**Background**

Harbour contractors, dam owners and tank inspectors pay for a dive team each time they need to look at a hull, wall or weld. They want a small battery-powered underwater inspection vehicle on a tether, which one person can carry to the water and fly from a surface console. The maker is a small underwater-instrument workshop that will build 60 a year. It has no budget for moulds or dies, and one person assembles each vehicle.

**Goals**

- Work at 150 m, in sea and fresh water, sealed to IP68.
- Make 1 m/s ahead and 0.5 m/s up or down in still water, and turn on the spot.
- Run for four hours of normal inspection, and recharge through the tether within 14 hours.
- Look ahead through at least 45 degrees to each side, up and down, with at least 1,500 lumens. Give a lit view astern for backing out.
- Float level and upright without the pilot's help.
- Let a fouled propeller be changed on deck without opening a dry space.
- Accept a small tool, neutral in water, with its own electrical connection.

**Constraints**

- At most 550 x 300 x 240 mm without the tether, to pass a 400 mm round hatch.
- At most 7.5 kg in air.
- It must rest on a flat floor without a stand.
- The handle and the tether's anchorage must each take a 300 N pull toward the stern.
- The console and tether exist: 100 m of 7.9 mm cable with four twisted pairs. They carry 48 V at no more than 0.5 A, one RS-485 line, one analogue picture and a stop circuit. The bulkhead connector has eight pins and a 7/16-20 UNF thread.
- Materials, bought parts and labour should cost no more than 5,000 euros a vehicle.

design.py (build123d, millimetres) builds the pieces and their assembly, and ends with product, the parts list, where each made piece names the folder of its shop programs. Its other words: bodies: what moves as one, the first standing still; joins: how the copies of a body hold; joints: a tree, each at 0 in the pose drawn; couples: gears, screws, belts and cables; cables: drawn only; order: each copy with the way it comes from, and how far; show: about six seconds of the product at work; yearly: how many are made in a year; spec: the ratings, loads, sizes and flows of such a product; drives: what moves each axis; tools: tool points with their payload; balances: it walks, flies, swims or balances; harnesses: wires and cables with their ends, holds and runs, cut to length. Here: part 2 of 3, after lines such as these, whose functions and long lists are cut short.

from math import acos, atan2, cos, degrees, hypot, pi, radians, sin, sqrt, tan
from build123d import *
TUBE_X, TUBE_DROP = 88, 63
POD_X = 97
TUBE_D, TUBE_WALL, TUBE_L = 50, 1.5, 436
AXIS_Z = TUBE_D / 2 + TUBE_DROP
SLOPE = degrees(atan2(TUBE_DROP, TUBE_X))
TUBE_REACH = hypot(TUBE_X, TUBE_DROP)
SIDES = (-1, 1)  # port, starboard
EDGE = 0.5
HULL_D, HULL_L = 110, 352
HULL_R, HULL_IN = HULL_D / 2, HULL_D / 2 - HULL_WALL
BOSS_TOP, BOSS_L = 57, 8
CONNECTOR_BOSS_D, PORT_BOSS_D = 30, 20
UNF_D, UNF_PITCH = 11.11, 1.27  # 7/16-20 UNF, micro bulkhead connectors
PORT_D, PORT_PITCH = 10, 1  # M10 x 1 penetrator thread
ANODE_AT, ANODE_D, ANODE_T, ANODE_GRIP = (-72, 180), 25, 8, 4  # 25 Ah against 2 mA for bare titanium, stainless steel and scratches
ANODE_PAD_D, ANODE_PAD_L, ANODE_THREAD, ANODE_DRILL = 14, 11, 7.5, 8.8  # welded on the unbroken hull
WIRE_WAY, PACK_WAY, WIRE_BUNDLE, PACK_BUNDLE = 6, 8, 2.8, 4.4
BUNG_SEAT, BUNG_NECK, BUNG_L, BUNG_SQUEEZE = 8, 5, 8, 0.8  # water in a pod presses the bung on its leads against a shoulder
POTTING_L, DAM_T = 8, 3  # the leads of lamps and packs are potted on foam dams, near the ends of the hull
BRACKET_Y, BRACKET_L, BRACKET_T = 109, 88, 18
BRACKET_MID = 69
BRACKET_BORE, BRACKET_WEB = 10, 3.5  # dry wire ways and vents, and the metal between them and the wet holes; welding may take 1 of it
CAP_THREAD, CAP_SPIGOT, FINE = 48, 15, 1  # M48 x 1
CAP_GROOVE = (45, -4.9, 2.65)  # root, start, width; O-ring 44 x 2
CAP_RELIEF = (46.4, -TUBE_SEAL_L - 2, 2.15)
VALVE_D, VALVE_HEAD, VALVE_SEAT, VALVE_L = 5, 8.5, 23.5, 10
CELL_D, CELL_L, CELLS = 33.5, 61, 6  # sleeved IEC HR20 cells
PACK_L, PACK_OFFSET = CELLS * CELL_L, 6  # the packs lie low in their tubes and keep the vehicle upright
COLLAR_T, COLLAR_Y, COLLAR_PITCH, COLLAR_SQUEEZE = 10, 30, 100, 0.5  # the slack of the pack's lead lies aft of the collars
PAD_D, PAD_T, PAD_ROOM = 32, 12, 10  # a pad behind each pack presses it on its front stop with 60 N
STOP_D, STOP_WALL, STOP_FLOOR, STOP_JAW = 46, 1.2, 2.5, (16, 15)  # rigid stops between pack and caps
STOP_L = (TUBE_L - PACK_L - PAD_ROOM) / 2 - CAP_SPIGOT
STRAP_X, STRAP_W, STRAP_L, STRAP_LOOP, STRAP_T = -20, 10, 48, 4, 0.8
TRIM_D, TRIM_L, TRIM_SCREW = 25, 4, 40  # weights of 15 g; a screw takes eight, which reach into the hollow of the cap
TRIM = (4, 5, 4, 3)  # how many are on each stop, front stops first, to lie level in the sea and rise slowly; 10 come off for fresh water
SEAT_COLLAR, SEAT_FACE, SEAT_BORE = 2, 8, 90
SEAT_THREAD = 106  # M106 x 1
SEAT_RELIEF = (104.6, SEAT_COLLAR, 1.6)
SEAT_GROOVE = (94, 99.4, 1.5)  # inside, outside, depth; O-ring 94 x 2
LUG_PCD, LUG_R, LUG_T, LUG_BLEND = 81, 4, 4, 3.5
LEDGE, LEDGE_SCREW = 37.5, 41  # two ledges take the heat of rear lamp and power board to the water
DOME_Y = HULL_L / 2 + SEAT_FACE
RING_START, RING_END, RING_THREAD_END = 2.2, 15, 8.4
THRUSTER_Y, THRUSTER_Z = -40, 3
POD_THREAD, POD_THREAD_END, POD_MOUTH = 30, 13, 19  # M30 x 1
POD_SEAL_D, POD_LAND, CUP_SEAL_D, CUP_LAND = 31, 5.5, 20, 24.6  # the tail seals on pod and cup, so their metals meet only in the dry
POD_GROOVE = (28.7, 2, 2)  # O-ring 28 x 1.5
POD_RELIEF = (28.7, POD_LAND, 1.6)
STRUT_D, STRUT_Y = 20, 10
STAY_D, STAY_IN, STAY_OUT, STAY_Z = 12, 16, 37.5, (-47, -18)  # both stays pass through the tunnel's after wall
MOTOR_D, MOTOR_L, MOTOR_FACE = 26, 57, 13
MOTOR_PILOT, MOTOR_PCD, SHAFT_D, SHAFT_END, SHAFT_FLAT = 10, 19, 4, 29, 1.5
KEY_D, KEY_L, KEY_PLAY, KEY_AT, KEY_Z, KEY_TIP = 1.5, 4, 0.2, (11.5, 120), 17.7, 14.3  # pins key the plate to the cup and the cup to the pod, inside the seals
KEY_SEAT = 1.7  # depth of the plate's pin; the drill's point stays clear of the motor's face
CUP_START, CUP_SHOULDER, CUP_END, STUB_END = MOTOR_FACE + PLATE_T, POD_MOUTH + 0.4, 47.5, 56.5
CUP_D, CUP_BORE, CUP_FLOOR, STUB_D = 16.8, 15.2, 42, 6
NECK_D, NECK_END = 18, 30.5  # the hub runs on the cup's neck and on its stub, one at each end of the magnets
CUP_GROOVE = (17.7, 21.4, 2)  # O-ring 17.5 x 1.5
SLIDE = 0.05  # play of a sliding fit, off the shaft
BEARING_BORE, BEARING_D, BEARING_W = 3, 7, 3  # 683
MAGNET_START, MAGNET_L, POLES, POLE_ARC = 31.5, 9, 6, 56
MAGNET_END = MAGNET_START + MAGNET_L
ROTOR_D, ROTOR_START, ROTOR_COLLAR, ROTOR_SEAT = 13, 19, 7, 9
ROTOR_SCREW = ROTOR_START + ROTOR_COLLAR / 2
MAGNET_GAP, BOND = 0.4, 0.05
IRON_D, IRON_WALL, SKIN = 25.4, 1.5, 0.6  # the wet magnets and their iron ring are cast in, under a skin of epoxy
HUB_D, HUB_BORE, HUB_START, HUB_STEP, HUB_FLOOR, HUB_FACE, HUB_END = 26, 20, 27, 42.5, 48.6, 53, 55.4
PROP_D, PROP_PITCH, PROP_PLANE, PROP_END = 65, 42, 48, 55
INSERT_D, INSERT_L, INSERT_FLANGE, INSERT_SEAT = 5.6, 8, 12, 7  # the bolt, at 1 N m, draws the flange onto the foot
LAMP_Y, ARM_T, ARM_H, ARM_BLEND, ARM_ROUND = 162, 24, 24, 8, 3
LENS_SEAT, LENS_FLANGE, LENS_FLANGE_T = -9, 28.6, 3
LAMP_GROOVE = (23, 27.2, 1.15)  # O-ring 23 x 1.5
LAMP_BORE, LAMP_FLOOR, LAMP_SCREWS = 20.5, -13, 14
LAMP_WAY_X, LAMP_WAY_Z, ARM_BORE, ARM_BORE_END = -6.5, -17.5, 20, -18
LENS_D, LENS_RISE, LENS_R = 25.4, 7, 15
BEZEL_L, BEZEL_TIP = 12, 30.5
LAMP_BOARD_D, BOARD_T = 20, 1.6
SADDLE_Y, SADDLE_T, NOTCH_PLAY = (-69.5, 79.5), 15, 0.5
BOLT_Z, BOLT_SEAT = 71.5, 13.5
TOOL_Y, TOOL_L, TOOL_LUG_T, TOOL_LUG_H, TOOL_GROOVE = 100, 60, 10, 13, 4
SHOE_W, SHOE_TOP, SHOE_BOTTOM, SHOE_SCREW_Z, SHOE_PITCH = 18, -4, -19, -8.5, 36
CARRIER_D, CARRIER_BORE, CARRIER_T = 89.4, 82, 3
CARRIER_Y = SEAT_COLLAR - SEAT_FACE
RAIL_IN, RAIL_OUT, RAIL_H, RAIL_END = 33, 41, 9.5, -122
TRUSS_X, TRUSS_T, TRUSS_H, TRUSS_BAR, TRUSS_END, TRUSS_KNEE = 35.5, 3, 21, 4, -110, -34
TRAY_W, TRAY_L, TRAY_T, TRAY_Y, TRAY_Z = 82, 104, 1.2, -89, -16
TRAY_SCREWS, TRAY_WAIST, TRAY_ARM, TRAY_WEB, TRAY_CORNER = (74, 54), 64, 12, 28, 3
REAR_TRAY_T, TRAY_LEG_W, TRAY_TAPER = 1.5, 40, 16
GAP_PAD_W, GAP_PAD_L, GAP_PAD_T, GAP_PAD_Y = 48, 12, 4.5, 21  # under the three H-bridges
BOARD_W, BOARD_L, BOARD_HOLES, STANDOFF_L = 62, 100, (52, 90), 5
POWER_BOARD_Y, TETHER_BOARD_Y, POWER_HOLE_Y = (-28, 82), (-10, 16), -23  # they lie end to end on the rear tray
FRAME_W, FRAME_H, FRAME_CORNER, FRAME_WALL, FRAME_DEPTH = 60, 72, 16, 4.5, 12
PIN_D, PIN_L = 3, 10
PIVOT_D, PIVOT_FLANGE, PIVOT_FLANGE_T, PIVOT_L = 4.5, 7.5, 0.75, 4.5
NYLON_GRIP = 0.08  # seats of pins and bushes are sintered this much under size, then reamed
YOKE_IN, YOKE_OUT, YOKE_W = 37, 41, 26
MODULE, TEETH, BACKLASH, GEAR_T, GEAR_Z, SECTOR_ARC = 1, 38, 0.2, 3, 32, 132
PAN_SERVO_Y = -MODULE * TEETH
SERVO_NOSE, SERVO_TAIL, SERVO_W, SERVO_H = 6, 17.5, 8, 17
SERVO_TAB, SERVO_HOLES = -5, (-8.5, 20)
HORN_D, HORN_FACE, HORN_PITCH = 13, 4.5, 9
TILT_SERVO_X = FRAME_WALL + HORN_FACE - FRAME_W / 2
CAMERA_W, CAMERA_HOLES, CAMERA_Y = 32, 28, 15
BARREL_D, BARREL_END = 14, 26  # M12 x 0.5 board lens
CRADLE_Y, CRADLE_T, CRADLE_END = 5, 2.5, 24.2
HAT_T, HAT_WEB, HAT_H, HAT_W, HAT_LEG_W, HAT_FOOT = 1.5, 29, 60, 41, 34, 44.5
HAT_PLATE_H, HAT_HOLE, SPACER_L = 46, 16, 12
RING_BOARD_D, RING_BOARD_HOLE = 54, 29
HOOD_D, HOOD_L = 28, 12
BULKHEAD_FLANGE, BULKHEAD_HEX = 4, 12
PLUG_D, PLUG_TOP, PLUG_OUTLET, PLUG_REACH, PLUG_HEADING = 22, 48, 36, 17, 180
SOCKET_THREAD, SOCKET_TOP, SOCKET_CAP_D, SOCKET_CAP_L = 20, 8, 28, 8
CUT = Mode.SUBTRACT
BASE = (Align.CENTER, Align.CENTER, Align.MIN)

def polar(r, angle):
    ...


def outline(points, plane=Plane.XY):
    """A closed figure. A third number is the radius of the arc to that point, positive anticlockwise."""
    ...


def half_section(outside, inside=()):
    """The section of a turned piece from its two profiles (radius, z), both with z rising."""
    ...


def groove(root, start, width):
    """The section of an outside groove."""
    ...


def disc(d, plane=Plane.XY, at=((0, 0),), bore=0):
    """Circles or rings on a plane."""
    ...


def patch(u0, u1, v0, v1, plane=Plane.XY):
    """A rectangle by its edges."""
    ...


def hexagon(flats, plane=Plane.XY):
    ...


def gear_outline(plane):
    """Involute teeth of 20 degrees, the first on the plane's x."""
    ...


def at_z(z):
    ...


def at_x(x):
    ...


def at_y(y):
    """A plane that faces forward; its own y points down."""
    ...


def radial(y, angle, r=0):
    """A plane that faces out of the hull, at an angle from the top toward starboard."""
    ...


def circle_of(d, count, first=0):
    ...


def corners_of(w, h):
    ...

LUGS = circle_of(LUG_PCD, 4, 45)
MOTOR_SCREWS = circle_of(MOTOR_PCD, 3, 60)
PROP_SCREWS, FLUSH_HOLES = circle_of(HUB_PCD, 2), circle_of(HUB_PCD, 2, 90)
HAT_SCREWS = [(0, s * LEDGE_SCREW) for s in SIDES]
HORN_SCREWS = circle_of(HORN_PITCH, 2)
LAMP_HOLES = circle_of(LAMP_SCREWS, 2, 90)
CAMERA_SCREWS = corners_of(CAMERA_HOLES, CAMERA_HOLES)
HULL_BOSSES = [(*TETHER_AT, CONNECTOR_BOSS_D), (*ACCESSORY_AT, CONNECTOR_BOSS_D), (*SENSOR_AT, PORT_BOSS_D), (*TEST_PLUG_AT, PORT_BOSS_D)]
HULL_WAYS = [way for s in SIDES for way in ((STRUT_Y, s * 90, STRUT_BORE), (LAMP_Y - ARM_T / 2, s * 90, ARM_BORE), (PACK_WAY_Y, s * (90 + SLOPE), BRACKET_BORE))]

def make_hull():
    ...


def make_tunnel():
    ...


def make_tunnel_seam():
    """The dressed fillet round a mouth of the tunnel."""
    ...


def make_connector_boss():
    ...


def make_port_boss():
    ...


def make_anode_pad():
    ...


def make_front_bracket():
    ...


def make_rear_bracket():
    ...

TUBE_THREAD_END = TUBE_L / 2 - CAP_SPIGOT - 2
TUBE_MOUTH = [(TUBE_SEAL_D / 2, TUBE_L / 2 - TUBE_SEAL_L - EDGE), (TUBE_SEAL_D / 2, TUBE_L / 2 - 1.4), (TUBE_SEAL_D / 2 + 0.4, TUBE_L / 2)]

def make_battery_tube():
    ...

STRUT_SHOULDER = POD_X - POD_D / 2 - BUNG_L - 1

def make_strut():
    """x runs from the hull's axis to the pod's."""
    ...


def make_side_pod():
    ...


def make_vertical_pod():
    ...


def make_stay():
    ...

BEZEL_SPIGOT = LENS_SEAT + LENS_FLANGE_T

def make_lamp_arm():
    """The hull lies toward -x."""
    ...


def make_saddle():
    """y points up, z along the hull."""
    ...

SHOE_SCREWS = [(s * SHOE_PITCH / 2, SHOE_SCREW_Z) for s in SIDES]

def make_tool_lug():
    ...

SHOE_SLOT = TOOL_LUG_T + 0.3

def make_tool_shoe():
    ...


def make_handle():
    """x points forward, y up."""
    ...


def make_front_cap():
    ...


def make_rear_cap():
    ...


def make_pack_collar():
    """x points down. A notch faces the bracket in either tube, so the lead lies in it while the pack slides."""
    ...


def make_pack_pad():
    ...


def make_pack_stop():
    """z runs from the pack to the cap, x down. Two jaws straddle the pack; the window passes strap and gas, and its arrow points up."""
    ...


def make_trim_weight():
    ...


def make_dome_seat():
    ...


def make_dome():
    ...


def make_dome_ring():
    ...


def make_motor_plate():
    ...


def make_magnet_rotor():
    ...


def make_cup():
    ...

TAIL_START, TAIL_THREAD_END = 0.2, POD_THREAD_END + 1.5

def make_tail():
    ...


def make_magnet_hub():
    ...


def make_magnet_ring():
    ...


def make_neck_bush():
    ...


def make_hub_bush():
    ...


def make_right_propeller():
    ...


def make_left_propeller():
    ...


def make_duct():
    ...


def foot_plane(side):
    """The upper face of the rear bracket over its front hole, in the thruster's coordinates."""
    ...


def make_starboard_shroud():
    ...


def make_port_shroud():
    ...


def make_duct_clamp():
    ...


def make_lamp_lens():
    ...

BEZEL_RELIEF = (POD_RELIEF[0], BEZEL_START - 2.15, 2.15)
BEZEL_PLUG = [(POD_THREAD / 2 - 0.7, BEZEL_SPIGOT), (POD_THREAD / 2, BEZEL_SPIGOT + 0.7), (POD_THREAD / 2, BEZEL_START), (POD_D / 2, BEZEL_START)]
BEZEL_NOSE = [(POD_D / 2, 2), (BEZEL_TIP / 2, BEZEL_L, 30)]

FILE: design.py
BEZEL_INSIDE = [(LENS_D / 2 + 0.3, BEZEL_SPIGOT), (LENS_D / 2 + 0.3, BEZEL_L)]


def make_bezel():
    with BuildPart() as bezel:
        revolve(half_section(BEZEL_PLUG + BEZEL_NOSE, BEZEL_INSIDE), Axis.Z)
        revolve(groove(*BEZEL_RELIEF), Axis.Z, mode=CUT)
    return bezel.part


# ==== Chassis and gimbal
RAIL_Z = TRAY_Z + TRAY_T
RAIL_SCREWS = [(x, TRAY_Y + y) for x, y in corners_of(*TRAY_SCREWS)]
RAIL_TOP = RAIL_Z + RAIL_H
BRIDGE_Y, BRIDGE_W = PAN_SERVO_Y - 4, 8


def under_chord(y):
    """The height of the lower edge of a truss's top bar."""
    return RAIL_TOP - TRUSS_BAR + (TRUSS_H - RAIL_TOP) * (y - TRUSS_END) / (CARRIER_Y - TRUSS_END)


def carrier():
    """A ring that is screwed to the lugs of a dome seat, with two trussed rails for a tray."""
    with BuildPart() as part:
        with BuildSketch(at_y(CARRIER_Y)):
            Circle(CARRIER_D / 2)
            Rectangle(2 * RAIL_IN, CARRIER_D + 1, mode=CUT)
            add(disc(CARRIER_D, bore=CARRIER_BORE))
            with Locations(*LUGS):
                Circle(LUG_R)
                Circle(3.4 / 2, mode=CUT)
        extrude(amount=CARRIER_T)
        for s in SIDES:
            extrude(patch(s * RAIL_IN, s * RAIL_OUT, RAIL_END, CARRIER_Y, at_z(RAIL_Z)), RAIL_H)
            with BuildSketch(at_x(s * TRUSS_X)):
                Polygon((CARRIER_Y, -TRUSS_H), (CARRIER_Y, TRUSS_H), (TRUSS_END, RAIL_TOP), (TRUSS_KNEE, RAIL_Z), align=None)
                for near, far in ((CARRIER_Y - 6, BRIDGE_Y + BRIDGE_W / 2), (BRIDGE_Y - BRIDGE_W / 2, TRUSS_END + 28)):
                    Polygon((near, RAIL_TOP), (near, under_chord(near)), (far, under_chord(far)), (far, RAIL_TOP), align=None, mode=CUT)
            extrude(amount=s * TRUSS_T)
        extrude(disc(2.3, at_z(RAIL_Z), RAIL_SCREWS), RAIL_H, mode=CUT)
    return part.part


SHELF_Z, SHELF_T = GEAR_Z - HORN_FACE + SERVO_TAB, 6
PAN_SERVO_SCREWS = [(0, PAN_SERVO_Y - x) for x in SERVO_HOLES]
TIE_Y = BRIDGE_Y - BRIDGE_W


def make_gimbal_base():
    with BuildPart() as base:
        add(carrier())
        for z in (YOKE_IN, -YOKE_OUT):  # yokes for the pan pins
            with BuildSketch(at_z(z)):
                Circle(5)
                Polygon((-YOKE_W / 2, CARRIER_Y), (YOKE_W / 2, CARRIER_Y), (YOKE_W / 2, -2), (3, 3.5), (-3, 3.5), (-YOKE_W / 2, -2), align=None)
                Circle((PIVOT_D - NYLON_GRIP) / 2, mode=CUT)
            extrude(amount=YOKE_OUT - YOKE_IN)
        arch = [(RAIL_IN, RAIL_TOP), (RAIL_IN, 8), (20, SHELF_Z - SHELF_T)], [(21.5, SHELF_Z), (RAIL_IN + 4.5, 10), (RAIL_IN + 4.5, RAIL_TOP)]
        for s in SIDES:  # bridge for the pan servo
            leg = [*arch[0], (0, SHELF_Z - SHELF_T), (0, SHELF_Z), *arch[1]]
            extrude(outline([(s * x, z) for x, z in leg], Plane.XZ.offset(-BRIDGE_Y)), BRIDGE_W / 2, both=True)
        extrude(patch(-7.5, 7.5, PAN_SERVO_SCREWS[1][1] - 3, PAN_SERVO_SCREWS[0][1] + 3, at_z(SHELF_Z)), -SHELF_T)
        extrude(patch(-SERVO_W / 2 - 0.3, SERVO_W / 2 + 0.3, PAN_SERVO_Y - SERVO_TAIL - 0.3, PAN_SERVO_Y + SERVO_NOSE + 0.3, at_z(SHELF_Z)), -SHELF_T, mode=CUT)
        extrude(disc(1.6, at_z(SHELF_Z), PAN_SERVO_SCREWS), -SHELF_T, mode=CUT)
    return base.part


def make_pan_frame():
    with BuildPart() as frame:
        for inset, mode in ((0, Mode.ADD), (FRAME_WALL, CUT)):
            with BuildSketch(Plane.XZ) as octagon:
                Rectangle(FRAME_W - 2 * inset, FRAME_H - 2 * inset)
                chamfer(octagon.vertices(), FRAME_CORNER - 0.6 * inset)
                fillet(octagon.vertices(), 8 - inset)
            extrude(amount=FRAME_DEPTH / 2, both=True, mode=mode)
        with BuildSketch(Plane((0, 0, GEAR_Z), (0, -1, 0), (0, 0, 1))):  # toothed sector
            add(gear_outline(Plane.XY))
            Polygon((0, 0), polar(60, -SECTOR_ARC / 2), polar(60, SECTOR_ARC / 2), align=None, mode=Mode.INTERSECT)
        extrude(amount=GEAR_T)
        Hole((PIN_D - NYLON_GRIP) / 2)
        extrude(disc(PIVOT_D - NYLON_GRIP, Plane.YZ), FRAME_W, mode=CUT)
        extrude(disc(2.3, Plane.YZ, [(0, z) for z, _ in HORN_SCREWS]), -FRAME_W, mode=CUT)
    return frame.part


POST_X = TILT_SERVO_X - SERVO_TAB
CAMERA_SOCKET_X = 6
TILT_PIN_X = FRAME_W / 2 - PIN_L - 1


def make_cradle():
    half = CAMERA_W / 2
    with BuildPart() as cradle:
        with BuildSketch(at_y(CRADLE_Y)):
            RectangleRounded(CAMERA_W + 1, CAMERA_W + 1, 2)
            with Locations((CAMERA_SOCKET_X, 0)):
                RectangleRounded(11, 10, 2, mode=CUT)
        extrude(amount=CRADLE_T)
        extrude(disc(4.6, at_y(CRADLE_Y), CAMERA_SCREWS), CAMERA_Y - CRADLE_Y)
        for z0, z1 in ((SERVO_NOSE + 0.3, SERVO_NOSE + 5.3), (-SERVO_TAIL - 5.3, -SERVO_TAIL - 0.3)):  # servo posts
            extrude(patch(-SERVO_W / 2, CRADLE_Y + CRADLE_T, z0, z1, at_x(POST_X)), 7)
        extrude(patch(CRADLE_Y, CRADLE_Y + CRADLE_T, -SERVO_TAIL - 1, -half + 2, at_x(POST_X)), 7)
        with BuildSketch(at_x(half - 3)):  # arm and boss for the tilt pin
            Polygon((0, -3.5), (CRADLE_Y, -8), (CRADLE_Y, 8), (0, 3.5), align=None)
        extrude(amount=3.5)
        extrude(disc(8, at_x(half - 3)), CRADLE_END - half + 3)
        extrude(disc(PIN_D - NYLON_GRIP, at_x(half - 3)), CRADLE_END, mode=CUT)
        extrude(disc(1.6, at_x(POST_X), [(0, -x) for x in SERVO_HOLES]), 7, mode=CUT)
        extrude(disc(1.6, at_y(CRADLE_Y), CAMERA_SCREWS), CAMERA_Y, mode=CUT)
    return cradle.part


def make_pan_gear():
    with BuildPart() as gear:
        extrude(gear_outline(Plane.XY), GEAR_T, dir=(0, 0, 1))
        Hole(2)
        with Locations(*((0, x) for x, _ in HORN_SCREWS)):
            Hole(2.2 / 2)
    return gear.part


HAT_BASES = (CARRIER_Y, CARRIER_Y + REAR_TRAY_T)  # the lower foot stands on the leg of the rear tray


def make_rear_carrier():
    with BuildPart() as part:
        add(carrier())
        extrude(patch(-HAT_W / 2, HAT_W / 2, -HULL_R, HULL_R, at_y(CARRIER_Y)), CARRIER_T, mode=CUT)  # the camera bracket stands on the seat itself
        extrude(patch(-RAIL_IN, RAIL_IN, CARRIER_Y, CARRIER_Y + 2 * CARRIER_T, at_z(RAIL_Z)), TRUSS_BAR)
    return part.part


def make_camera_bracket():
    """A hat section; z points out of the dome, y down. Bedded in paste, it leads the 4 W of lamp and camera to the seat with a rise of 18 K."""
    inner, top = HAT_H / 2 - HAT_T, HAT_WEB - HAT_T
    upper, lower = ([(s * inner, top, HAT_T), (s * inner, base, 2 * HAT_T), (s * HULL_R, base, 0), (s * HULL_R, base + HAT_T, 0),
                     (s * HAT_H / 2, base + HAT_T, HAT_T), (s * HAT_H / 2, HAT_WEB, 2 * HAT_T)] for s, base in zip(SIDES, HAT_BASES))
    corners = lower + upper[::-1]
    with BuildPart() as bracket:
        with BuildSketch(Plane.YZ) as section:
            Polygon(*(c[:2] for c in corners), align=None)
            for y, z, radius in (c for c in corners if c[2]):
                fillet(section.vertices().sort_by_distance((y, z, 0))[0], radius)
        extrude(amount=HAT_LEG_W / 2, both=True)
        extrude(disc(2 * HULL_D, at_z(CARRIER_Y), bore=2 * HAT_FOOT), REAR_TRAY_T + HAT_T, mode=CUT)
        with BuildSketch(at_z(top)):
            RectangleRounded(HAT_W, HAT_PLATE_H, 3)
        extrude(amount=HAT_T)
        Hole(HAT_HOLE / 2)
        with Locations(*CAMERA_SCREWS):
            Hole(2.4 / 2)
        with Locations(*HAT_SCREWS):
            Hole(3.4 / 2)
    return bracket.part


HOOD_OUTSIDE = [(HOOD_D / 2, 0), (HOOD_D / 2, HOOD_L - EDGE), (HOOD_D / 2 - EDGE, HOOD_L)]
HOOD_INSIDE = [(BARREL_D / 2 + BOND, 0), (BARREL_D / 2 + BOND, HOOD_L - 4), (HOOD_D / 2 - 2, HOOD_L)]


def make_lens_hood():
    with BuildPart() as hood:
        revolve(half_section(HOOD_OUTSIDE, HOOD_INSIDE), Axis.Z)
    return hood.part


TRAY_LEG_Y = CARRIER_Y - TRAY_Y
TRAY_BEND_Y, TRAY_AXIS_Z = TRAY_LEG_Y - REAR_TRAY_T, REAR_TRAY_T - RAIL_Z  # the start of the rear tray's bend, and the hull's axis above its underside
STANDOFFS = corners_of(*BOARD_HOLES) + [(s * BOARD_HOLES[0] / 2, POWER_HOLE_Y) for s in SIDES]  # the front tray has only the first four
POWER_BOARD_HOLES = [(x, y) for x, y in STANDOFFS if y > POWER_BOARD_Y[0]]
TETHER_BOARD_HOLES = circle_of(BOARD_HOLES[0], 2)


def tray_outline(standoffs, forks, tongue=()):
    """A plate with four ears for the rails. forks: from where to where it is cut away between its arms."""
    with BuildSketch() as figure:
        Rectangle(TRAY_WAIST, TRAY_L)
        with GridLocations(0, TRAY_SCREWS[1], 1, 2):
            Rectangle(TRAY_W, TRAY_ARM)
        for fork in forks:
            add(patch(TRAY_ARM - TRAY_WAIST / 2, TRAY_WAIST / 2 - TRAY_ARM, *fork), mode=CUT)
        if tongue:
            Polygon(*tongue, *((-x, y) for x, y in tongue[::-1]), align=None)
        fillet([v for v in figure.vertices() if v.Y < TRAY_L / 2 + EDGE], TRAY_CORNER)
        with GridLocations(*TRAY_SCREWS, 2, 2):
            Circle(3.2 / 2, mode=CUT)
        with Locations(*standoffs):
            Circle(4.2 / 2, mode=CUT)
    return figure.sketch


def make_tray():
    with BuildPart() as tray:
        extrude(tray_outline(STANDOFFS[:4], [(end * TRAY_WEB / 2, end * TRAY_L) for end in SIDES]), TRAY_T)
    return tray.part


def rear_tray_outline():
    tongue = [(TRAY_WAIST / 2, TRAY_L / 2), (TRAY_WAIST / 2, TRAY_BEND_Y - TRAY_TAPER), (TRAY_LEG_W / 2, TRAY_BEND_Y)]
    return tray_outline(STANDOFFS, [(-TRAY_L, TRAY_WEB / 2)], tongue)


def tray_leg(plane):
    """The leg from the end of its bend, about the hull's axis; the plane's y points down it."""
    with BuildSketch(plane) as figure:
        Circle(HAT_FOOT)
        add(patch(-TRAY_LEG_W / 2, TRAY_LEG_W / 2, TRAY_AXIS_Z + REAR_TRAY_T, HULL_R), mode=Mode.INTERSECT)
        with Locations((0, LEDGE_SCREW)):
            Circle(4 / 2, mode=CUT)
    return figure.sketch


def make_rear_tray():
    """It leads the heat of the power board to the dome seat: its leg lies in paste on the lower ledge, under the camera bracket's screw."""
    with BuildPart() as tray:
        extrude(rear_tray_outline(), REAR_TRAY_T)
        revolve(tray.faces().sort_by(Axis.Y)[-1], Axis((0, TRAY_BEND_Y, -REAR_TRAY_T), (-1, 0, 0)), 90)
        extrude(tray_leg(at_y(TRAY_LEG_Y).shift_origin((0, TRAY_LEG_Y, TRAY_AXIS_Z))), REAR_TRAY_T)
    return tray.part


# ==== Circuit boards
def tray_board(ends, holes):
    with BuildPart() as board:
        extrude(patch(-BOARD_W / 2, BOARD_W / 2, *ends), BOARD_T)
        with Locations(*holes):
            Hole(3.2 / 2)
    return board.part


def make_power_board():
    return tray_board(POWER_BOARD_Y, POWER_BOARD_HOLES)


def make_tether_board():
    return tray_board(TETHER_BOARD_Y, TETHER_BOARD_HOLES)


def make_control_board():
    return tray_board((-BOARD_L / 2, BOARD_L / 2), corners_of(*BOARD_HOLES))


def make_lamp_board():  # filled vias and paste lead the heat of its LEDs into the arm
    with BuildPart() as board:
        extrude(disc(LAMP_BOARD_D), BOARD_T)
        with Locations(*LAMP_HOLES):
            Hole(2.2 / 2)
    return board.part


def make_rear_lamp_board():
    with BuildPart() as board:
        extrude(disc(RING_BOARD_D, bore=RING_BOARD_HOLE), BOARD_T)
        with Locations(*CAMERA_SCREWS):
            Hole(2.2 / 2)
    return board.part


# ==== Bought units
MOTOR_BACK = MOTOR_FACE - MOTOR_L
TAG_X, TAG_L, TAG_PITCH, ARMATURE_D, ARMATURE_L = 6, 6, 4, 15, 24


def make_motor():
    with BuildPart() as motor:
        extrude(disc(MOTOR_D, at_z(MOTOR_BACK)), MOTOR_L)
        chamfer(motor.edges().filter_by(GeomType.CIRCLE), EDGE)
        extrude(disc(MOTOR_PILOT - SLIDE, at_z(MOTOR_FACE)), 1.5)
        for y in (-TAG_PITCH / 2, TAG_PITCH / 2):  # solder tags
            extrude(patch(TAG_X, TAG_X + EDGE, y - 1, y + 1, at_z(MOTOR_BACK)), -TAG_L)
        extrude(disc(SHAFT_D, at_z(MOTOR_BACK + 4)), MOTOR_L, mode=CUT)
        extrude(disc(ARMATURE_D + 0.6, at_z(MOTOR_FACE - 7)), -ARMATURE_L - 0.2, mode=CUT)
        extrude(disc(2, at_z(MOTOR_FACE), MOTOR_SCREWS), -4.5, mode=CUT)
    return motor.part


def make_motor_shaft():
    with BuildPart() as shaft:
        extrude(disc(SHAFT_D - 0.03, at_z(SHAFT_END)), MOTOR_BACK + 4.1 - SHAFT_END)
        extrude(disc(ARMATURE_D, at_z(MOTOR_FACE - 7.1)), -ARMATURE_L)
        extrude(patch(SHAFT_FLAT, SHAFT_D, -SHAFT_D, SHAFT_D, at_z(SHAFT_END)), -11, mode=CUT)
    return shaft.part


def arc_magnet(inside, outside):
    with BuildPart() as magnet:
        a = POLE_ARC / 2
        extrude(outline([(*polar(inside, -a), -inside), polar(outside, -a), (*polar(outside, a), outside), polar(inside, a)], at_z(MAGNET_START)), MAGNET_L, dir=(0, 0, 1))
        chamfer(magnet.edges().filter_by(GeomType.CIRCLE), 0.25)
    return magnet.part


def make_inner_magnet():
    return arc_magnet(ROTOR_SEAT / 2 + BOND, CUP_BORE / 2 - MAGNET_GAP)


def make_outer_magnet():
    return arc_magnet(CUP_D / 2 + MAGNET_GAP + SKIN, IRON_D / 2 - IRON_WALL - BOND)


def make_magnet_potting():  # cast round a mandrel; it also fills the gaps between the magnets
    bore, rim, end = CUP_D / 2 + MAGNET_GAP, IRON_D / 2 + BOND, MAGNET_END + 1
    outside = [(rim, NECK_END), (rim, MAGNET_START), (bore + SKIN, MAGNET_START), (bore + SKIN, MAGNET_END), (HUB_BORE / 2, MAGNET_END), (HUB_BORE / 2, end)]
    with BuildPart() as potting:
        revolve(half_section(outside, [(bore, NECK_END), (bore, end)]), Axis.Z)
    return potting.part


def make_shroud_insert():
    with BuildPart() as insert:
        extrude(disc(INSERT_FLANGE), 1)
        extrude(disc(INSERT_D), -INSERT_L)
        Hole(2)
    return insert.part


def plain_ring(bore, d, length, edge=0):
    with BuildPart() as ring:
        extrude(disc(d, bore=bore), length)
        if edge:
            chamfer(ring.edges().filter_by(GeomType.CIRCLE), edge)
    return ring.part


def make_lamp_dam():
    return plain_ring(WIRE_BUNDLE, ARM_BORE + 1, DAM_T)


def make_pack_dam():
    return plain_ring(PACK_BUNDLE, BRACKET_BORE + 1, DAM_T)


def o_ring(bore, cord):
    with BuildPart() as ring:
        Torus((bore + cord) / 2, cord / 2)
    return ring.part


PACK_SOCKET_W, PACK_SOCKET_H = 17, 9.2  # JST VH, 4 pins
PACK_SOCKET = (-(CELL_D + PACK_SOCKET_H) / 2, 12 - PACK_L / 2, 0)


def make_battery_pack():
    with BuildPart() as pack:
        extrude(disc(CELL_D, at_y(-PACK_L / 2)), PACK_L)
        chamfer(pack.edges().filter_by(GeomType.CIRCLE), 1)
        for k in range(1, CELLS):
            extrude(disc(CELL_D + 2, at_y(k * CELL_L - PACK_L / 2), bore=CELL_D - 1.5), 0.8, both=True, mode=CUT)
        extrude(patch(-CELL_D / 2 - PACK_SOCKET_H, -CELL_D / 2 + 3, 1 - PACK_L / 2, PACK_SOCKET[1]), PACK_SOCKET_W / 2, both=True)
        with BuildSketch(), Locations((STRAP_X, STRAP_LOOP - (PACK_L + STRAP_L) / 2)):  # the pull strap reaches the mouth of the tube
            SlotOverall(STRAP_L, STRAP_LOOP, rotation=90)
            SlotOverall(STRAP_L - 2 * STRAP_T, STRAP_LOOP - 2 * STRAP_T, rotation=90, mode=CUT)
        extrude(amount=STRAP_W / 2, both=True)
    return pack.part


def make_servo():
    with BuildPart() as servo:
        extrude(patch(-SERVO_NOSE, SERVO_TAIL, -SERVO_W / 2, SERVO_W / 2), -SERVO_H)
        fillet(servo.edges().filter_by(Axis.Z), 1)
        extrude(patch(SERVO_HOLES[0] - 2.2, SERVO_HOLES[1] + 2.2, -SERVO_W / 2, SERVO_W / 2, at_z(SERVO_TAB)), 1)
        with Locations(*((x, 0) for x in SERVO_HOLES)):
            Hole(2.2 / 2)
        extrude(disc(4.05), -6, mode=CUT)
    return servo.part


def make_servo_horn():
    with BuildPart() as horn:
        extrude(disc(HORN_D, at_z(HORN_FACE)), -3.5)
        extrude(disc(4, at_z(HORN_FACE)), -HORN_FACE - 5.9)
        with Locations(*HORN_SCREWS):
            Hole(1)
    return horn.part


HOLDER_PEGS = circle_of(20, 2, 90)


def make_camera():
    with BuildPart() as camera:
        with BuildSketch():
            RectangleRounded(CAMERA_W, CAMERA_W, 1.5)
            with Locations(*CAMERA_SCREWS):
                Circle(2.2 / 2, mode=CUT)
        extrude(amount=BOARD_T)
        extrude(disc(2, at=HOLDER_PEGS), BOARD_T, mode=CUT)
        extrude(patch(CAMERA_SOCKET_X - 3, CAMERA_SOCKET_X + 3, -1.8, 1.8), -4)
    return camera.part


def make_camera_lens():
    with BuildPart() as lens:
        with BuildSketch(at_z(BOARD_T)):
            RectangleRounded(17, 17, 1)
            SlotOverall(24, 4, rotation=90)
        extrude(amount=4.5)
        extrude(disc(2, at=HOLDER_PEGS), BOARD_T)
        revolve(half_section([(0, 6), (7.5, 6), (7.5, 13), (6, 13), (6, 15), (BARREL_D / 2, 15), (BARREL_D / 2, BARREL_END - EDGE),
                              (BARREL_D / 2 - EDGE, BARREL_END), (5, BARREL_END), (4.5, BARREL_END - 1.2), (0, BARREL_END - 0.2, 11)]), Axis.Z)
        for z in (18, 22):  # the focus ring
            revolve(groove(BARREL_D - 1.2, z, 0.8), Axis.Z, mode=CUT)
        extrude(disc(3, Plane.XZ, [(0, 10)]), 9.3)  # its locking screw
    return lens.part


def make_pivot_bush():
    with BuildPart() as bush:
        extrude(disc(PIVOT_FLANGE), -PIVOT_FLANGE_T)
        extrude(disc(PIVOT_D), PIVOT_L - PIVOT_FLANGE_T)
        Hole((PIN_D + SLIDE) / 2)
    return bush.part


def make_camera_spacer():
    with BuildPart() as spacer:
        extrude(hexagon(3.5), SPACER_L)
        Hole(1)
    return spacer.part


STEM_L, SEAL_DEPTH = 11, 1.15
CONTACTS = circle_of(10, 8)


def make_tether_connector():
    with BuildPart() as part:
        extrude(disc(UNF_D), -STEM_L)
        extrude(disc(CONNECTOR_BOSS_D), BULKHEAD_FLANGE)
        extrude(hexagon(19), BULKHEAD_HEX)
        extrude(disc(18), 22)
        extrude(disc(15.5), 26)
        extrude(disc(2.6, at=CONTACTS), 39)
        extrude(disc(18.2, bore=14), SEAL_DEPTH, mode=CUT)
    return part.part


def make_tether_plug():
    with BuildPart() as plug:
        extrude(disc(PLUG_D, at_z(BULKHEAD_HEX + 1)), PLUG_TOP - BULKHEAD_HEX - 1)
        fillet(plug.edges().sort_by(Axis.Z)[-1], 5)
        extrude(disc(12, Plane.YZ, [(0, PLUG_OUTLET)]), PLUG_REACH, taper=2)
        revolve(groove(PLUG_D - 1.2, 27.5, 1), Axis.Z, mode=CUT)
        extrude(disc(17.5), 22, mode=CUT)
        extrude(disc(15.6), 26, mode=CUT)
        extrude(disc(2.6, at=CONTACTS), 39.5, mode=CUT)
    return plug.part


SOCKET_FLANGE = 2.5
SOCKET_CAP_OUTSIDE = [(SOCKET_CAP_D / 2, 0), (SOCKET_CAP_D / 2, SOCKET_CAP_L - 1), (SOCKET_CAP_D / 2 - 1, SOCKET_CAP_L)]


def make_accessory_socket():
    with BuildPart() as part:
        extrude(disc(UNF_D), -STEM_L)
        extrude(hexagon(24), SOCKET_FLANGE)
        extrude(disc(SOCKET_THREAD), SOCKET_TOP)
        extrude(disc(2.6, at_z(SOCKET_TOP), circle_of(8, 4)), -6, mode=CUT)
        extrude(disc(18.2, bore=14), SEAL_DEPTH, mode=CUT)
    return part.part


def make_socket_cap():
    with BuildPart() as part:
        revolve(half_section([(0, 0), *SOCKET_CAP_OUTSIDE, (0, SOCKET_CAP_L)]), Axis.Z)
        extrude(disc(SOCKET_THREAD), SOCKET_TOP - SOCKET_FLANGE + EDGE, mode=CUT)
        extrude(disc(3, at=circle_of(SOCKET_CAP_D + 1.6, 12)), SOCKET_CAP_L, mode=CUT)
    return part.part


def penetrator(mouth):
    with BuildPart() as part:
        extrude(disc(PORT_D), -STEM_L)
        extrude(disc(18), 2)
        extrude(hexagon(14), 6)
        extrude(disc(16.2, bore=12), SEAL_DEPTH, mode=CUT)
        extrude(disc(mouth, at_z(6)), -2.5, mode=CUT)
    return part.part


def make_depth_sensor():
    return penetrator(4)


def make_test_plug():
    return penetrator(8)


def make_relief_valve():
    with BuildPart() as valve:
        extrude(disc(VALVE_D), -VALVE_L)
        extrude(disc(VALVE_HEAD - 0.3), 3)
        extrude(hexagon(3, at_z(3)), -1.8, mode=CUT)
        extrude(disc(7.6, bore=VALVE_D), 0.75, mode=CUT)
    return valve.part


def make_anode():
    with BuildPart() as anode:
        extrude(disc(ANODE_D), ANODE_T)
        fillet(anode.edges().sort_by(Axis.Z)[-1], 3)
        with Locations(at_z(ANODE_T)):
            CounterBoreHole(4.5 / 2, 8 / 2, ANODE_T - ANODE_GRIP)
    return anode.part


def make_gap_pad():  # as it lies, squeezed between tray and board
    with BuildPart() as pad:
        Box(GAP_PAD_W, GAP_PAD_L, STANDOFF_L - REAR_TRAY_T, align=BASE)
    return pad.part


def make_desiccant():
    with BuildPart() as sachet:
        extrude(patch(-20, 20, -14, 14), -6)
        fillet(sachet.edges(), 2)
    return sachet.part


# ==== Screws: head diameter, head height and key by thread
CAP_HEADS = {2: (3.8, 2, 1.5), 3: (5.5, 3, 2.5), 4: (7, 4, 3)}
TAPPING_HEADS = {2: (3.8, 1.66), 2.9: (5.5, 2.41)}


def screw(d, length, head, key=0, tip=None):
    """head: its profile from the shank outward and up."""
    top = head[-1][1]
    tip = tip or [(0.38 * d, -length), (d / 2, 0.12 * d - length)]
    with BuildPart() as part:
        revolve(half_section([(0, -length), *tip, *head, (0, top)]), Axis.Z)
        if key:
            extrude(hexagon(key, at_z(top)), -0.6 * key, mode=CUT)
        else:
            with BuildSketch(at_z(top)):
                Rectangle(d, d / 4)
                Rectangle(d / 4, d)
            extrude(amount=-d / 2, mode=CUT)
    return part.part


def cap_screw(d, length):
    head, high, key = CAP_HEADS[d]
    return screw(d, length, [(d / 2, 0), (head / 2, 0), (head / 2, 0.9 * high), (head / 2 - 0.08 * high, high)], key)


def button_screw(length):
    return screw(3, length, [(1.5, 0), (2.85, 0), (2.85, 0.25), (1.25, 1.65, 2.6)], 2)


def tapping_screw(d, length):
    head, high = TAPPING_HEADS[d]
    return screw(d, length, [(d / 2, 0), (head / 2, 0), (head / 2, 0.55 * high), (head / 3, high, high)], tip=[(0.1 * d, -length), (d / 2, 0.8 * d - length)])


def countersunk_screw(d, length):
    return screw(d, length, [(d / 2, -0.62 * d), (1.12 * d, 0)], {2: 1.3, 3: 2}[d])


def make_nut():
    with BuildPart() as nut:
        extrude(hexagon(5.5), 2.4)
        Hole(1.5)
    return nut.part


def set_screw(length):
    return screw(3, length, [(1.5, 0)], 1.5)


# ==== Places
def facing(origin, z, x=None):
    return Location(Plane(origin=origin, x_dir=x, z_dir=z))


FLIP = Rot(180, 0, 0)
HULL = Pos(0, 0, AXIS_Z)
SLOPES = [HULL * Rot(0, 180 - SLOPE, 0), HULL * Rot(0, SLOPE, 0)]
TUBES = [slope * Pos(TUBE_REACH, 0, 0) for slope in SLOPES]
BAYS = [HULL * Pos(s * TUBE_X, 0, -TUBE_DROP) * Rot(0, 90, 0) for s in SIDES]  # inside the tubes, with x down
PACKS = [bay * Pos(PACK_OFFSET, PAD_ROOM / 2, 0) for bay in BAYS]
FRONT_CAPS, REAR_CAPS = ([bay * facing((0, end * TUBE_L / 2, 0), (0, end, 0), (1, 0, 0)) for bay in BAYS] for end in (1, -1))
STOPS = [place * Pos(0, 0, -CAP_SPIGOT - STOP_L) for place in FRONT_CAPS + REAR_CAPS]
STUDS = [stop * Pos(PACK_OFFSET, 0, 0) for stop in STOPS]
SEATS = [HULL * facing((0, end * HULL_L / 2, 0), (0, end, 0), (1, 0, 0)) for end in (1, -1)]
DUCTS = [HULL * facing((s * POD_X, THRUSTER_Y, 0), (0, -1, 0), (1, 0, 0)) for s in SIDES]
ROTORS = [*DUCTS, HULL * Pos(0, 0, THRUSTER_Z)]
PODS = [DUCTS[0] * Rot(0, 0, 180), DUCTS[1], ROTORS[2] * Rot(0, 0, 90)]  # the wires leave toward -x
KEYS = [Pos(*polar(*KEY_AT), CUP_START - KEY_SEAT), facing((KEY_TIP - KEY_L, 0, KEY_Z), (1, 0, 0))]
FEET = [duct * Location(foot_plane(s)) for duct, s in zip(DUCTS, SIDES)]

LAMPS = [HULL * facing((s * POD_X, LAMP_Y, 0), (0, 1, 0), (s, 0, 0)) for s in SIDES]
TETHER, ACCESSORY, SENSOR, TEST_PORT = (HULL * Location(radial(y, angle, BOSS_TOP)) for y, angle, _ in HULL_BOSSES)
ANODE = HULL * Location(radial(*ANODE_AT, HULL_R + ANODE_PAD_L))
PLUG = TETHER * Rot(0, 0, PLUG_HEADING)
TOOL = HULL * Pos(0, TOOL_Y, -HULL_R)
SHOE = TOOL * Pos((TOOL_LUG_T - SHOE_SLOT) / 2, 0, 0)
BOW, STERN = HULL * Pos(0, DOME_Y, 0), HULL * Pos(0, -DOME_Y, 0) * Rot(0, 0, 180)
TRAYS = [BOW * Pos(0, TRAY_Y, TRAY_Z), STERN * Pos(0, TRAY_Y, RAIL_Z - REAR_TRAY_T)]
POSTS = [tray * Pos(x, y) for tray, places in zip(TRAYS, (STANDOFFS[:4], STANDOFFS)) for x, y in places]
PAN_SERVO = BOW * facing((0, PAN_SERVO_Y, GEAR_Z - HORN_FACE), (0, 0, 1), (0, -1, 0))
TILT_SERVO = BOW * facing((TILT_SERVO_X, 0, 0), (-1, 0, 0), (0, 0, -1))
HAT = STERN * Location(at_y(0))
CAMERAS = [BOW * Location(at_y(CAMERA_Y)), HAT * Pos(0, 0, HAT_WEB - HAT_T - SPACER_L - BOARD_T)]
STAYS = [PODS[2] * facing((-STAY_IN, 0, z), (-1, 0, 0)) for z in STAY_Z]
BUNGS = [*(HULL * Location(radial(STRUT_Y, s * 90, STRUT_SHOULDER)) for s in SIDES), STAYS[0] * Pos(0, 0, BUNG_L + 1) * FLIP]
WIRE_PLUGS, PACK_PLUGS = ([HULL * Location(radial(y, angle, HULL_IN)) for y, angle, d in HULL_WAYS if d == size] for size in (ARM_BORE, BRACKET_BORE))


def up(z):
    return Pos(0, 0, z)


def in_groove(ring):
    return up(ring[1] + ring[2] / 2)


if __name__ == "__main__":
    battery_tube, strut, side_pod, lamp_arm, saddle = make_battery_tube(), make_strut(), make_side_pod(), make_lamp_arm(), make_saddle()
    dome_seat, dome_ring, right_propeller = make_dome_seat(), make_dome_ring(), make_right_propeller()
    inner_magnet, outer_magnet, pack_stop, trim_weight = make_inner_magnet(), make_outer_magnet(), make_pack_stop(), make_trim_weight()
    m2x6, m2x8, m3x6, m3x8, st2x6, st29 = cap_screw(2, 6), cap_screw(2, 8), button_screw(6), button_screw(8), tapping_screw(2, 6), tapping_screw(2.9, 9.5)
    assembly = Compound(children=[
        HULL * make_hull(),  # Hull-1
        HULL * make_tunnel(),  # Tunnel-1
        *[place * make_tunnel_seam() for place in (HULL, HULL * FLIP)],  # Tunnel seam
        *[place * make_connector_boss() for place in (TETHER, ACCESSORY)],  # Connector boss
        *[place * make_port_boss() for place in (SENSOR, TEST_PORT)],  # Port boss
        *[slope * Pos(BRACKET_MID, BRACKET_Y, 0) * make_front_bracket() for slope in SLOPES],  # Front bracket
        *[slope * Pos(BRACKET_MID, -BRACKET_Y, 0) * make_rear_bracket() for slope in SLOPES],  # Rear bracket
        *[tube * battery_tube for tube in TUBES],  # Battery tube
        *[HULL * Pos(0, STRUT_Y, 0) * Rot(0, turn, 0) * strut for turn in (180, 0)],  # Strut
        *[pod * side_pod for pod in PODS[:2]],  # Side pod
        *[lamp * lamp_arm for lamp in LAMPS],  # Lamp arm
        *[HULL * Pos(0, y, 0) * Rot(90, 0, 0) * saddle for y in SADDLE_Y],  # Saddle
        TOOL * make_tool_lug(),  # Tool lug-1
        SHOE * make_tool_shoe(),  # Tool shoe-1
        *[SHOE * facing((SHOE_W / 2, y, z), (1, 0, 0)) * button_screw(10) for y, z in SHOE_SCREWS],  # Shoe screw
        ANODE * make_anode_pad(),  # Anode pad-1
        ANODE * make_anode(),  # Anode-1
        ANODE * up(ANODE_GRIP) * cap_screw(4, 10),  # Anode screw-1
        HULL * Location(Plane.YZ) * make_handle(),  # Handle-1
        *[HULL * facing((BOLT_SEAT, y, BOLT_Z), (1, 0, 0)) * cap_screw(4, 30) for y in SADDLE_Y],  # Handle bolt
        PODS[2] * make_vertical_pod(),  # Vertical pod-1
        *[place * make_stay() for place in STAYS],  # Stay
        *[seat * dome_seat for seat in SEATS],  # Dome seat
        *[seat * up(SEAT_FACE - SEAT_GROOVE[2] / 2) * o_ring(94, 2) for seat in SEATS],  # Dome O-ring
        *[seat * up(SEAT_FACE) * make_dome() for seat in SEATS],  # Dome
        *[seat * dome_ring for seat in SEATS],  # Dome ring
        *[pack * make_battery_pack() for pack in PACKS],  # Battery pack
        *[bay * Location(at_y(COLLAR_Y + k * COLLAR_PITCH - COLLAR_T / 2)) * make_pack_collar() for bay in BAYS for k in (-1, 0, 1)],  # Pack collar
        *[stop * pack_stop for stop in STOPS],  # Pack stop
        *[stud * up(-PAD_T) * make_pack_pad() for stud in STUDS[2:]],  # Pack pad
        *[stud * FLIP * countersunk_screw(3, TRIM_SCREW) for stud in STUDS],  # Trim screw
        *[stud * up(STOP_FLOOR + k * TRIM_L) * trim_weight for stud, count in zip(STUDS, TRIM) for k in range(count)],  # Trim weight
        *[stud * up(STOP_FLOOR + count * TRIM_L) * make_nut() for stud, count in zip(STUDS, TRIM)],  # Trim nut
        *[place * make_front_cap() for place in FRONT_CAPS],  # Front cap
        *[place * make_rear_cap() for place in REAR_CAPS],  # Rear cap
        *[place * in_groove(CAP_GROOVE) * o_ring(44, 2) for place in FRONT_CAPS + REAR_CAPS],  # Cap O-ring
        *[place * up(VALVE_SEAT) * make_relief_valve() for place in FRONT_CAPS],  # Relief valve
        *[place * up(VALVE_SEAT + 0.375) * o_ring(5, 1) for place in FRONT_CAPS],  # Valve O-ring
        *[pod * make_motor() for pod in PODS],  # Motor
        *[rotor * make_motor_shaft() for rotor in ROTORS],  # Motor shaft
        *[pod * make_motor_plate() for pod in PODS],  # Motor plate
        *[pod * Pos(x, y, CUP_START) * countersunk_screw(2, 6) for pod in PODS for x, y in MOTOR_SCREWS],  # Motor screw
        *[rotor * make_magnet_rotor() for rotor in ROTORS],  # Magnet rotor
        *[rotor * facing((SHAFT_FLAT + 4, 0, ROTOR_SCREW), (1, 0, 0)) * set_screw(4) for rotor in ROTORS],  # Set screw
        *[rotor * Rot(0, 0, k * 360 / POLES) * inner_magnet for rotor in ROTORS for k in range(POLES)],  # Inner magnet
        *[rotor * up(CUP_FLOOR) * plain_ring(BEARING_BORE, 4.3, BEARING_W, 0.1) for rotor in ROTORS],  # Bearing inner ring
        *[rotor * up(CUP_FLOOR) * plain_ring(4.6, BEARING_D, BEARING_W, 0.1) for rotor in ROTORS],  # Bearing outer ring
        *[pod * make_cup() for pod in PODS],  # Cup
        *[pod * key * plain_ring(0, KEY_D, KEY_L, 0.15) for pod in PODS for key in KEYS],  # Key pin
        *[rotor * in_groove(CUP_GROOVE) * o_ring(17.5, 1.5) for rotor in ROTORS],  # Cup O-ring
        *[rotor * in_groove(POD_GROOVE) * o_ring(28, 1.5) for rotor in ROTORS],  # Pod O-ring
        *[rotor * make_tail() for rotor in ROTORS],  # Tail
        *[rotor * make_magnet_hub() for rotor in ROTORS],  # Magnet hub
        *[rotor * Rot(0, 0, k * 360 / POLES) * outer_magnet for rotor in ROTORS for k in range(POLES)],  # Outer magnet
        *[rotor * make_magnet_ring() for rotor in ROTORS],  # Magnet ring
        *[rotor * make_magnet_potting() for rotor in ROTORS],  # Magnet potting
        *[rotor * make_neck_bush() for rotor in ROTORS],  # Neck bush
        *[rotor * end * make_hub_bush() for rotor in ROTORS for end in (up(HUB_FLOOR), up(HUB_END) * FLIP)],  # Hub bush
        *[rotor * up(STUB_END) * plain_ring(3.2, 9, 0.8) for rotor in ROTORS],  # Hub washer
        *[rotor * up(STUB_END + 0.8) * m3x6 for rotor in ROTORS],  # Hub screw
        ROTORS[0] * make_left_propeller(),  # Left propeller-1
        *[rotor * right_propeller for rotor in ROTORS[1:]],  # Right propeller
        *[rotor * Pos(x, y, PROP_END) * m2x6 for rotor in ROTORS for x, y in PROP_SCREWS],  # Propeller screw
        DUCTS[0] * make_port_shroud(),  # Port shroud-1
        DUCTS[1] * make_starboard_shroud(),  # Starboard shroud-1
        *[duct * make_duct() for duct in DUCTS],  # Duct
        *[foot * up(INSERT_SEAT) * make_shroud_insert() for foot in FEET],  # Shroud insert
        *[foot * up(-BRACKET_T) * make_duct_clamp() for foot in FEET],  # Duct clamp
        *[foot * up(-BRACKET_T) * FLIP * cap_screw(4, 25) for foot in FEET],  # Duct bolt
        *[lamp * up(LAMP_FLOOR) * make_lamp_board() for lamp in LAMPS],  # Lamp board
        *[lamp * Pos(x, y, LAMP_FLOOR + BOARD_T) * m2x6 for lamp in LAMPS for x, y in LAMP_HOLES],  # Lamp screw
        *[lamp * up(LENS_SEAT - LAMP_GROOVE[2] / 2) * o_ring(23, 1.5) for lamp in LAMPS],  # Lens O-ring
        *[lamp * make_lamp_lens() for lamp in LAMPS],  # Lamp lens
        *[lamp * make_bezel() for lamp in LAMPS],  # Bezel
        *[place * plain_ring(WIRE_BUNDLE, BUNG_SEAT + BUNG_SQUEEZE, BUNG_L, EDGE) for place in BUNGS],  # Lead bung
        *[place * up(POTTING_L) * make_lamp_dam() for place in WIRE_PLUGS],  # Lamp dam
        *[place * up(POTTING_L) * make_pack_dam() for place in PACK_PLUGS],  # Pack dam
        *[place * plain_ring(WIRE_BUNDLE, ARM_BORE, POTTING_L) for place in WIRE_PLUGS],  # Wire potting
        *[place * plain_ring(PACK_BUNDLE, BRACKET_BORE, POTTING_L) for place in PACK_PLUGS],  # Pack potting
        PLUG * make_tether_connector(),  # Tether connector-1
        PLUG * make_tether_plug(),  # Tether plug-1
        ACCESSORY * make_accessory_socket(),  # Accessory socket-1
        ACCESSORY * up(SOCKET_FLANGE) * make_socket_cap(),  # Socket cap-1
        *[place * up(SEAL_DEPTH / 2) * o_ring(14, 1.5) for place in (TETHER, ACCESSORY)],  # Connector O-ring
        SENSOR * make_depth_sensor(),  # Depth sensor-1
        TEST_PORT * make_test_plug(),  # Test plug-1
        *[place * up(SEAL_DEPTH / 2) * o_ring(12, 1.5) for place in (SENSOR, TEST_PORT)],  # Port O-ring
        BOW * make_gimbal_base(),  # Gimbal base-1
        STERN * make_rear_carrier(),  # Rear carrier-1
        *[seat * Pos(x, y, SEAT_COLLAR + CARRIER_T) * m3x8 for seat in SEATS for x, y in LUGS],  # Carrier screw
        TRAYS[0] * make_tray(),  # Tray-1
        TRAYS[1] * make_rear_tray(),  # Rear tray-1
        TRAYS[1] * Pos(0, GAP_PAD_Y, REAR_TRAY_T) * make_gap_pad(),  # Gap pad-1
        *[tray * Pos(x, y) * FLIP * st29 for tray in TRAYS for x, y in corners_of(*TRAY_SCREWS)],  # Tray screw
        *[post * plain_ring(3, 4.2, STANDOFF_L) for post in POSTS],  # Standoff
        TRAYS[0] * up(STANDOFF_L) * make_control_board(),  # Control board-1
        TRAYS[1] * up(STANDOFF_L) * make_power_board(),  # Power board-1
        TRAYS[1] * Pos(0, -BOARD_HOLES[1] / 2, STANDOFF_L) * make_tether_board(),  # Tether board-1
        *[post * up(STANDOFF_L + BOARD_T) * m3x6 for post in POSTS],  # Board screw
        TRAYS[0] * make_desiccant(),  # Desiccant-1
        *[place * make_servo() for place in (PAN_SERVO, TILT_SERVO)],  # Servo
        *[place * make_servo_horn() for place in (PAN_SERVO, TILT_SERVO)],  # Servo horn
        *[place * Pos(x, 0, SERVO_TAB + 1) * st2x6 for place in (PAN_SERVO, TILT_SERVO) for x in SERVO_HOLES],  # Servo screw
        BOW * Pos(0, PAN_SERVO_Y, GEAR_Z) * make_pan_gear(),  # Pan gear-1
        *[PAN_SERVO * Pos(x, y, HORN_FACE + GEAR_T) * m2x6 for x, y in HORN_SCREWS],  # Gear screw
        BOW * make_pan_frame(),  # Pan frame-1
        *[TILT_SERVO * Pos(x, y, HORN_FACE + FRAME_WALL) * m2x8 for x, y in HORN_SCREWS],  # Horn screw
        *[BOW * facing((0, 0, way * YOKE_IN), (0, 0, way)) * make_pivot_bush() for way in (1, -1)],  # Pivot bush
        BOW * Location(at_x(FRAME_W / 2 - FRAME_WALL)) * make_pivot_bush(),  # Pivot bush-3
        *[BOW * facing((0, 0, way * (YOKE_OUT - PIN_L)), (0, 0, way)) * plain_ring(0, PIN_D, PIN_L, 0.3) for way in (1, -1)],  # Pivot pin
        BOW * Location(at_x(TILT_PIN_X)) * plain_ring(0, PIN_D, PIN_L, 0.3),  # Pivot pin-3
        BOW * make_cradle(),  # Cradle-1
        *[camera * make_camera() for camera in CAMERAS],  # Camera
        *[camera * make_camera_lens() for camera in CAMERAS],  # Camera lens
        *[CAMERAS[0] * Pos(x, y, BOARD_T) * st2x6 for x, y in CAMERA_SCREWS],  # Camera screw
        HAT * make_camera_bracket(),  # Camera bracket-1
        *[HAT * Pos(x, y, base + HAT_T) * m3x8 for (x, y), base in zip(HAT_SCREWS, HAT_BASES)],  # Bracket screw
        *[CAMERAS[1] * Pos(x, y, BOARD_T) * make_camera_spacer() for x, y in CAMERA_SCREWS],  # Camera spacer
        *[CAMERAS[1] * Pos(x, y) * FLIP * m2x6 for x, y in CAMERA_SCREWS],  # Spacer screw
        HAT * up(HAT_WEB) * make_rear_lamp_board(),  # Rear lamp board-1
        *[HAT * Pos(x, y, HAT_WEB + BOARD_T) * m2x8 for x, y in CAMERA_SCREWS],  # Rear lamp screw
        HAT * up(HAT_WEB) * make_lens_hood(),  # Lens hood-1
    ])


# ==== Product
def spot(place, *local):
    """A point of a placed piece in the product's frame."""
    return [round(v, 3) for v in (place * Pos(*(local or (0, 0, 0)))).position]


def way(place, *local):
    """A direction of a placed piece in the product's frame, its z if none is given."""
    return [round(v, 6) for v in (place * Pos(*(local or (0, 0, 1)))).position - place.position]


def copies(piece, first, last=None):
    return [f"{piece}-{k}" for k in range(first, (last or first) + 1)]


def share(piece, each, k):
    """The copies that belong to the k-th of several like units."""
    return copies(piece, each * (k - 1) + 1, each * k)


def weights_on(stop):
    return copies("Trim weight", sum(TRIM[:stop - 1]) + 1, sum(TRIM[:stop]))


def thread(male, d, pitch, start, end):
    point = lambda p: list(p) if isinstance(p, tuple) else [0, 0, p]
    return {"male": male, "d": d, "pitch": pitch, "from": point(start), "to": point(end)}


def put(names, direction=None, travel=30):
    step = {"put": [names] if isinstance(names, str) else names}
    return {**step, "from": list(direction), "travel": travel} if direction else step


def led_in(name, *moves):
    """moves: a direction and a length each, from its place outward."""
    return {"put": [name], "path": [[round(length * v, 3) for v in direction] for direction, length in moves]}


def group(name, *steps):
    return {"group": name, "steps": list(steps)}


ALU, SHEET, POM, NYLON = "aluminium 6061-T6", "aluminium 5052-H32", "acetal (POM)", "PA12"
YELLOW, YELLOW_PLASTIC, BLACK, GREY, ANODISED = "#f5d312 paint", "#f5d312 plastic", "#26292b plastic", "#8c9094 plastic", "#26292b anodised"
POD_STEM = thread(True, POD_THREAD, FINE, POD_THREAD_END, POD_LAND + POD_RELIEF[2])
MADE = {
    "Hull": (ALU, YELLOW), "Tunnel": (ALU, YELLOW), "Connector boss": (ALU, YELLOW), "Port boss": (ALU, YELLOW),
    "Front bracket": (ALU, YELLOW), "Rear bracket": (ALU, YELLOW),
    "Battery tube": (ALU, YELLOW, *(thread(False, CAP_THREAD, FINE, (0, s * TUBE_MOUTH[0][1], 0), (0, s * TUBE_THREAD_END, 0)) for s in SIDES)),
    "Strut": (ALU, "aluminium"),
    "Side pod": (ALU, "aluminium", POD_STEM), "Vertical pod": (ALU, YELLOW, POD_STEM), "Anode pad": (ALU, YELLOW),
    "Lamp arm": (ALU, YELLOW, thread(False, POD_THREAD, FINE, 0, BEZEL_SPIGOT - 1.5)),
    "Saddle": (ALU, YELLOW), "Tool lug": (ALU, YELLOW), "Tool shoe": (POM, YELLOW_PLASTIC), "Handle": ("HDPE", BLACK), "Stay": (ALU, YELLOW),
    "Dome seat": (ALU, ANODISED, thread(True, SEAT_THREAD, FINE, SEAT_FACE, SEAT_COLLAR + SEAT_RELIEF[2])),
    "Dome": ("acrylic", "clear"),
    "Dome ring": (ALU, ANODISED, thread(False, SEAT_THREAD, FINE, RING_START, RING_THREAD_END)),
    **{name: ("foam", "dark grey foam") for name in ("Pack collar", "Pack pad", "Lamp dam", "Pack dam")},
    "Pack stop": (NYLON, "white plastic"), "Trim weight": ("stainless steel 316", "stainless steel"),
    "Front cap": (POM, BLACK, thread(True, CAP_THREAD, FINE, -CAP_SPIGOT, CAP_RELIEF[1])),
    "Rear cap": (POM, BLACK, thread(True, CAP_THREAD, FINE, -CAP_SPIGOT, CAP_RELIEF[1])),
    "Motor plate": (ALU, "aluminium"), "Magnet rotor": ("stainless steel 430", "stainless steel"), "Cup": ("titanium grade 2", "titanium"),
    "Tail": (POM, BLACK, thread(False, POD_THREAD, FINE, TAIL_START, TAIL_THREAD_END)),
    "Magnet hub": ("PVC", BLACK), "Magnet ring": ("stainless steel 430", "stainless steel"),
    "Hub bush": (POM, "white plastic"), "Neck bush": (POM, BLACK),
    "Left propeller": (NYLON, BLACK), "Right propeller": (NYLON, BLACK), "Port shroud": (NYLON, BLACK), "Starboard shroud": (NYLON, BLACK),
    "Duct": ("PVC", YELLOW_PLASTIC), "Duct clamp": (ALU, YELLOW), "Lamp lens": ("acrylic", "clear"),
    "Bezel": (ALU, ANODISED, thread(True, POD_THREAD, FINE, BEZEL_SPIGOT, BEZEL_RELIEF[1])),
    "Gimbal base": (NYLON, BLACK), "Rear carrier": (NYLON, BLACK), "Pan frame": (NYLON, GREY), "Cradle": (NYLON, GREY), "Pan gear": (POM, "white plastic"),
    "Tray": (SHEET, "aluminium"), "Rear tray": ("aluminium 1050-H14", ANODISED), "Camera bracket": (SHEET, ANODISED), "Lens hood": ("PVC", BLACK),
    **{name: ("FR4", "green plastic") for name in ("Power board", "Tether board", "Control board")},
    "Lamp board": ("FR4", "white plastic"), "Rear lamp board": ("FR4", "black plastic"),
}
STAINLESS = {
    "Shoe screw": "ISO7380 M3x10", "Handle bolt": "ISO4762 M4x30", "Motor screw": "ISO10642 M2x6", "Set screw": "ISO4026 M3x4", "Hub screw": "ISO7380 M3x6",
    "Propeller screw": "ISO4762 M2x6", "Duct bolt": "ISO4762 M4x25", "Lamp screw": "ISO4762 M2x6", "Carrier screw": "ISO7380 M3x8",
    "Tray screw": "TAPPING 2.9x9.5", "Board screw": "ISO7380 M3x6", "Servo screw": "TAPPING 2x6", "Gear screw": "ISO4762 M2x6", "Horn screw": "ISO4762 M2x8",
    "Camera screw": "TAPPING 2x6", "Bracket screw": "ISO7380 M3x8", "Spacer screw": "ISO4762 M2x6", "Rear lamp screw": "ISO4762 M2x8",
    "Pivot pin": "ISO2338 3x10", "Standoff": f"STANDOFF M3x{STANDOFF_L}", "Hub washer": "large washer ISO 7093, 3.2 x 9 x 0.8",
    "Key pin": "ISO2338 1.5x4", "Trim screw": f"ISO10642 M3x{TRIM_SCREW}", "Trim nut": "ISO4032 M3", "Anode screw": "ISO4762 M4x10",
}
LOCKED = ("Shoe screw", "Handle bolt", "Motor screw", "Set screw", "Hub screw", "Propeller screw", "Duct bolt", "Gear screw", "Horn screw")
STAINLESS.update({name: f"{STAINLESS[name]} with locking patch" for name in LOCKED})
O_RINGS = {"Dome O-ring": "94x2", "Cap O-ring": "44x2", "Valve O-ring": "5x1", "Cup O-ring": "17.5x1.5", "Pod O-ring": "28x1.5",
           "Lens O-ring": "23x1.5", "Connector O-ring": "14x1.5", "Port O-ring": "12x1.5"}
MOTOR = "ironless brushed DC motor 26 x 57, 14.4 V 30 W, 23 mNm/A, 1.25 ohm, 3300 rpm at 2.6 A"
SERVO = "micro servo 23.5 x 8 x 17, 5 V 1.5 W, metal gears 250:1, potentiometer, round horn"
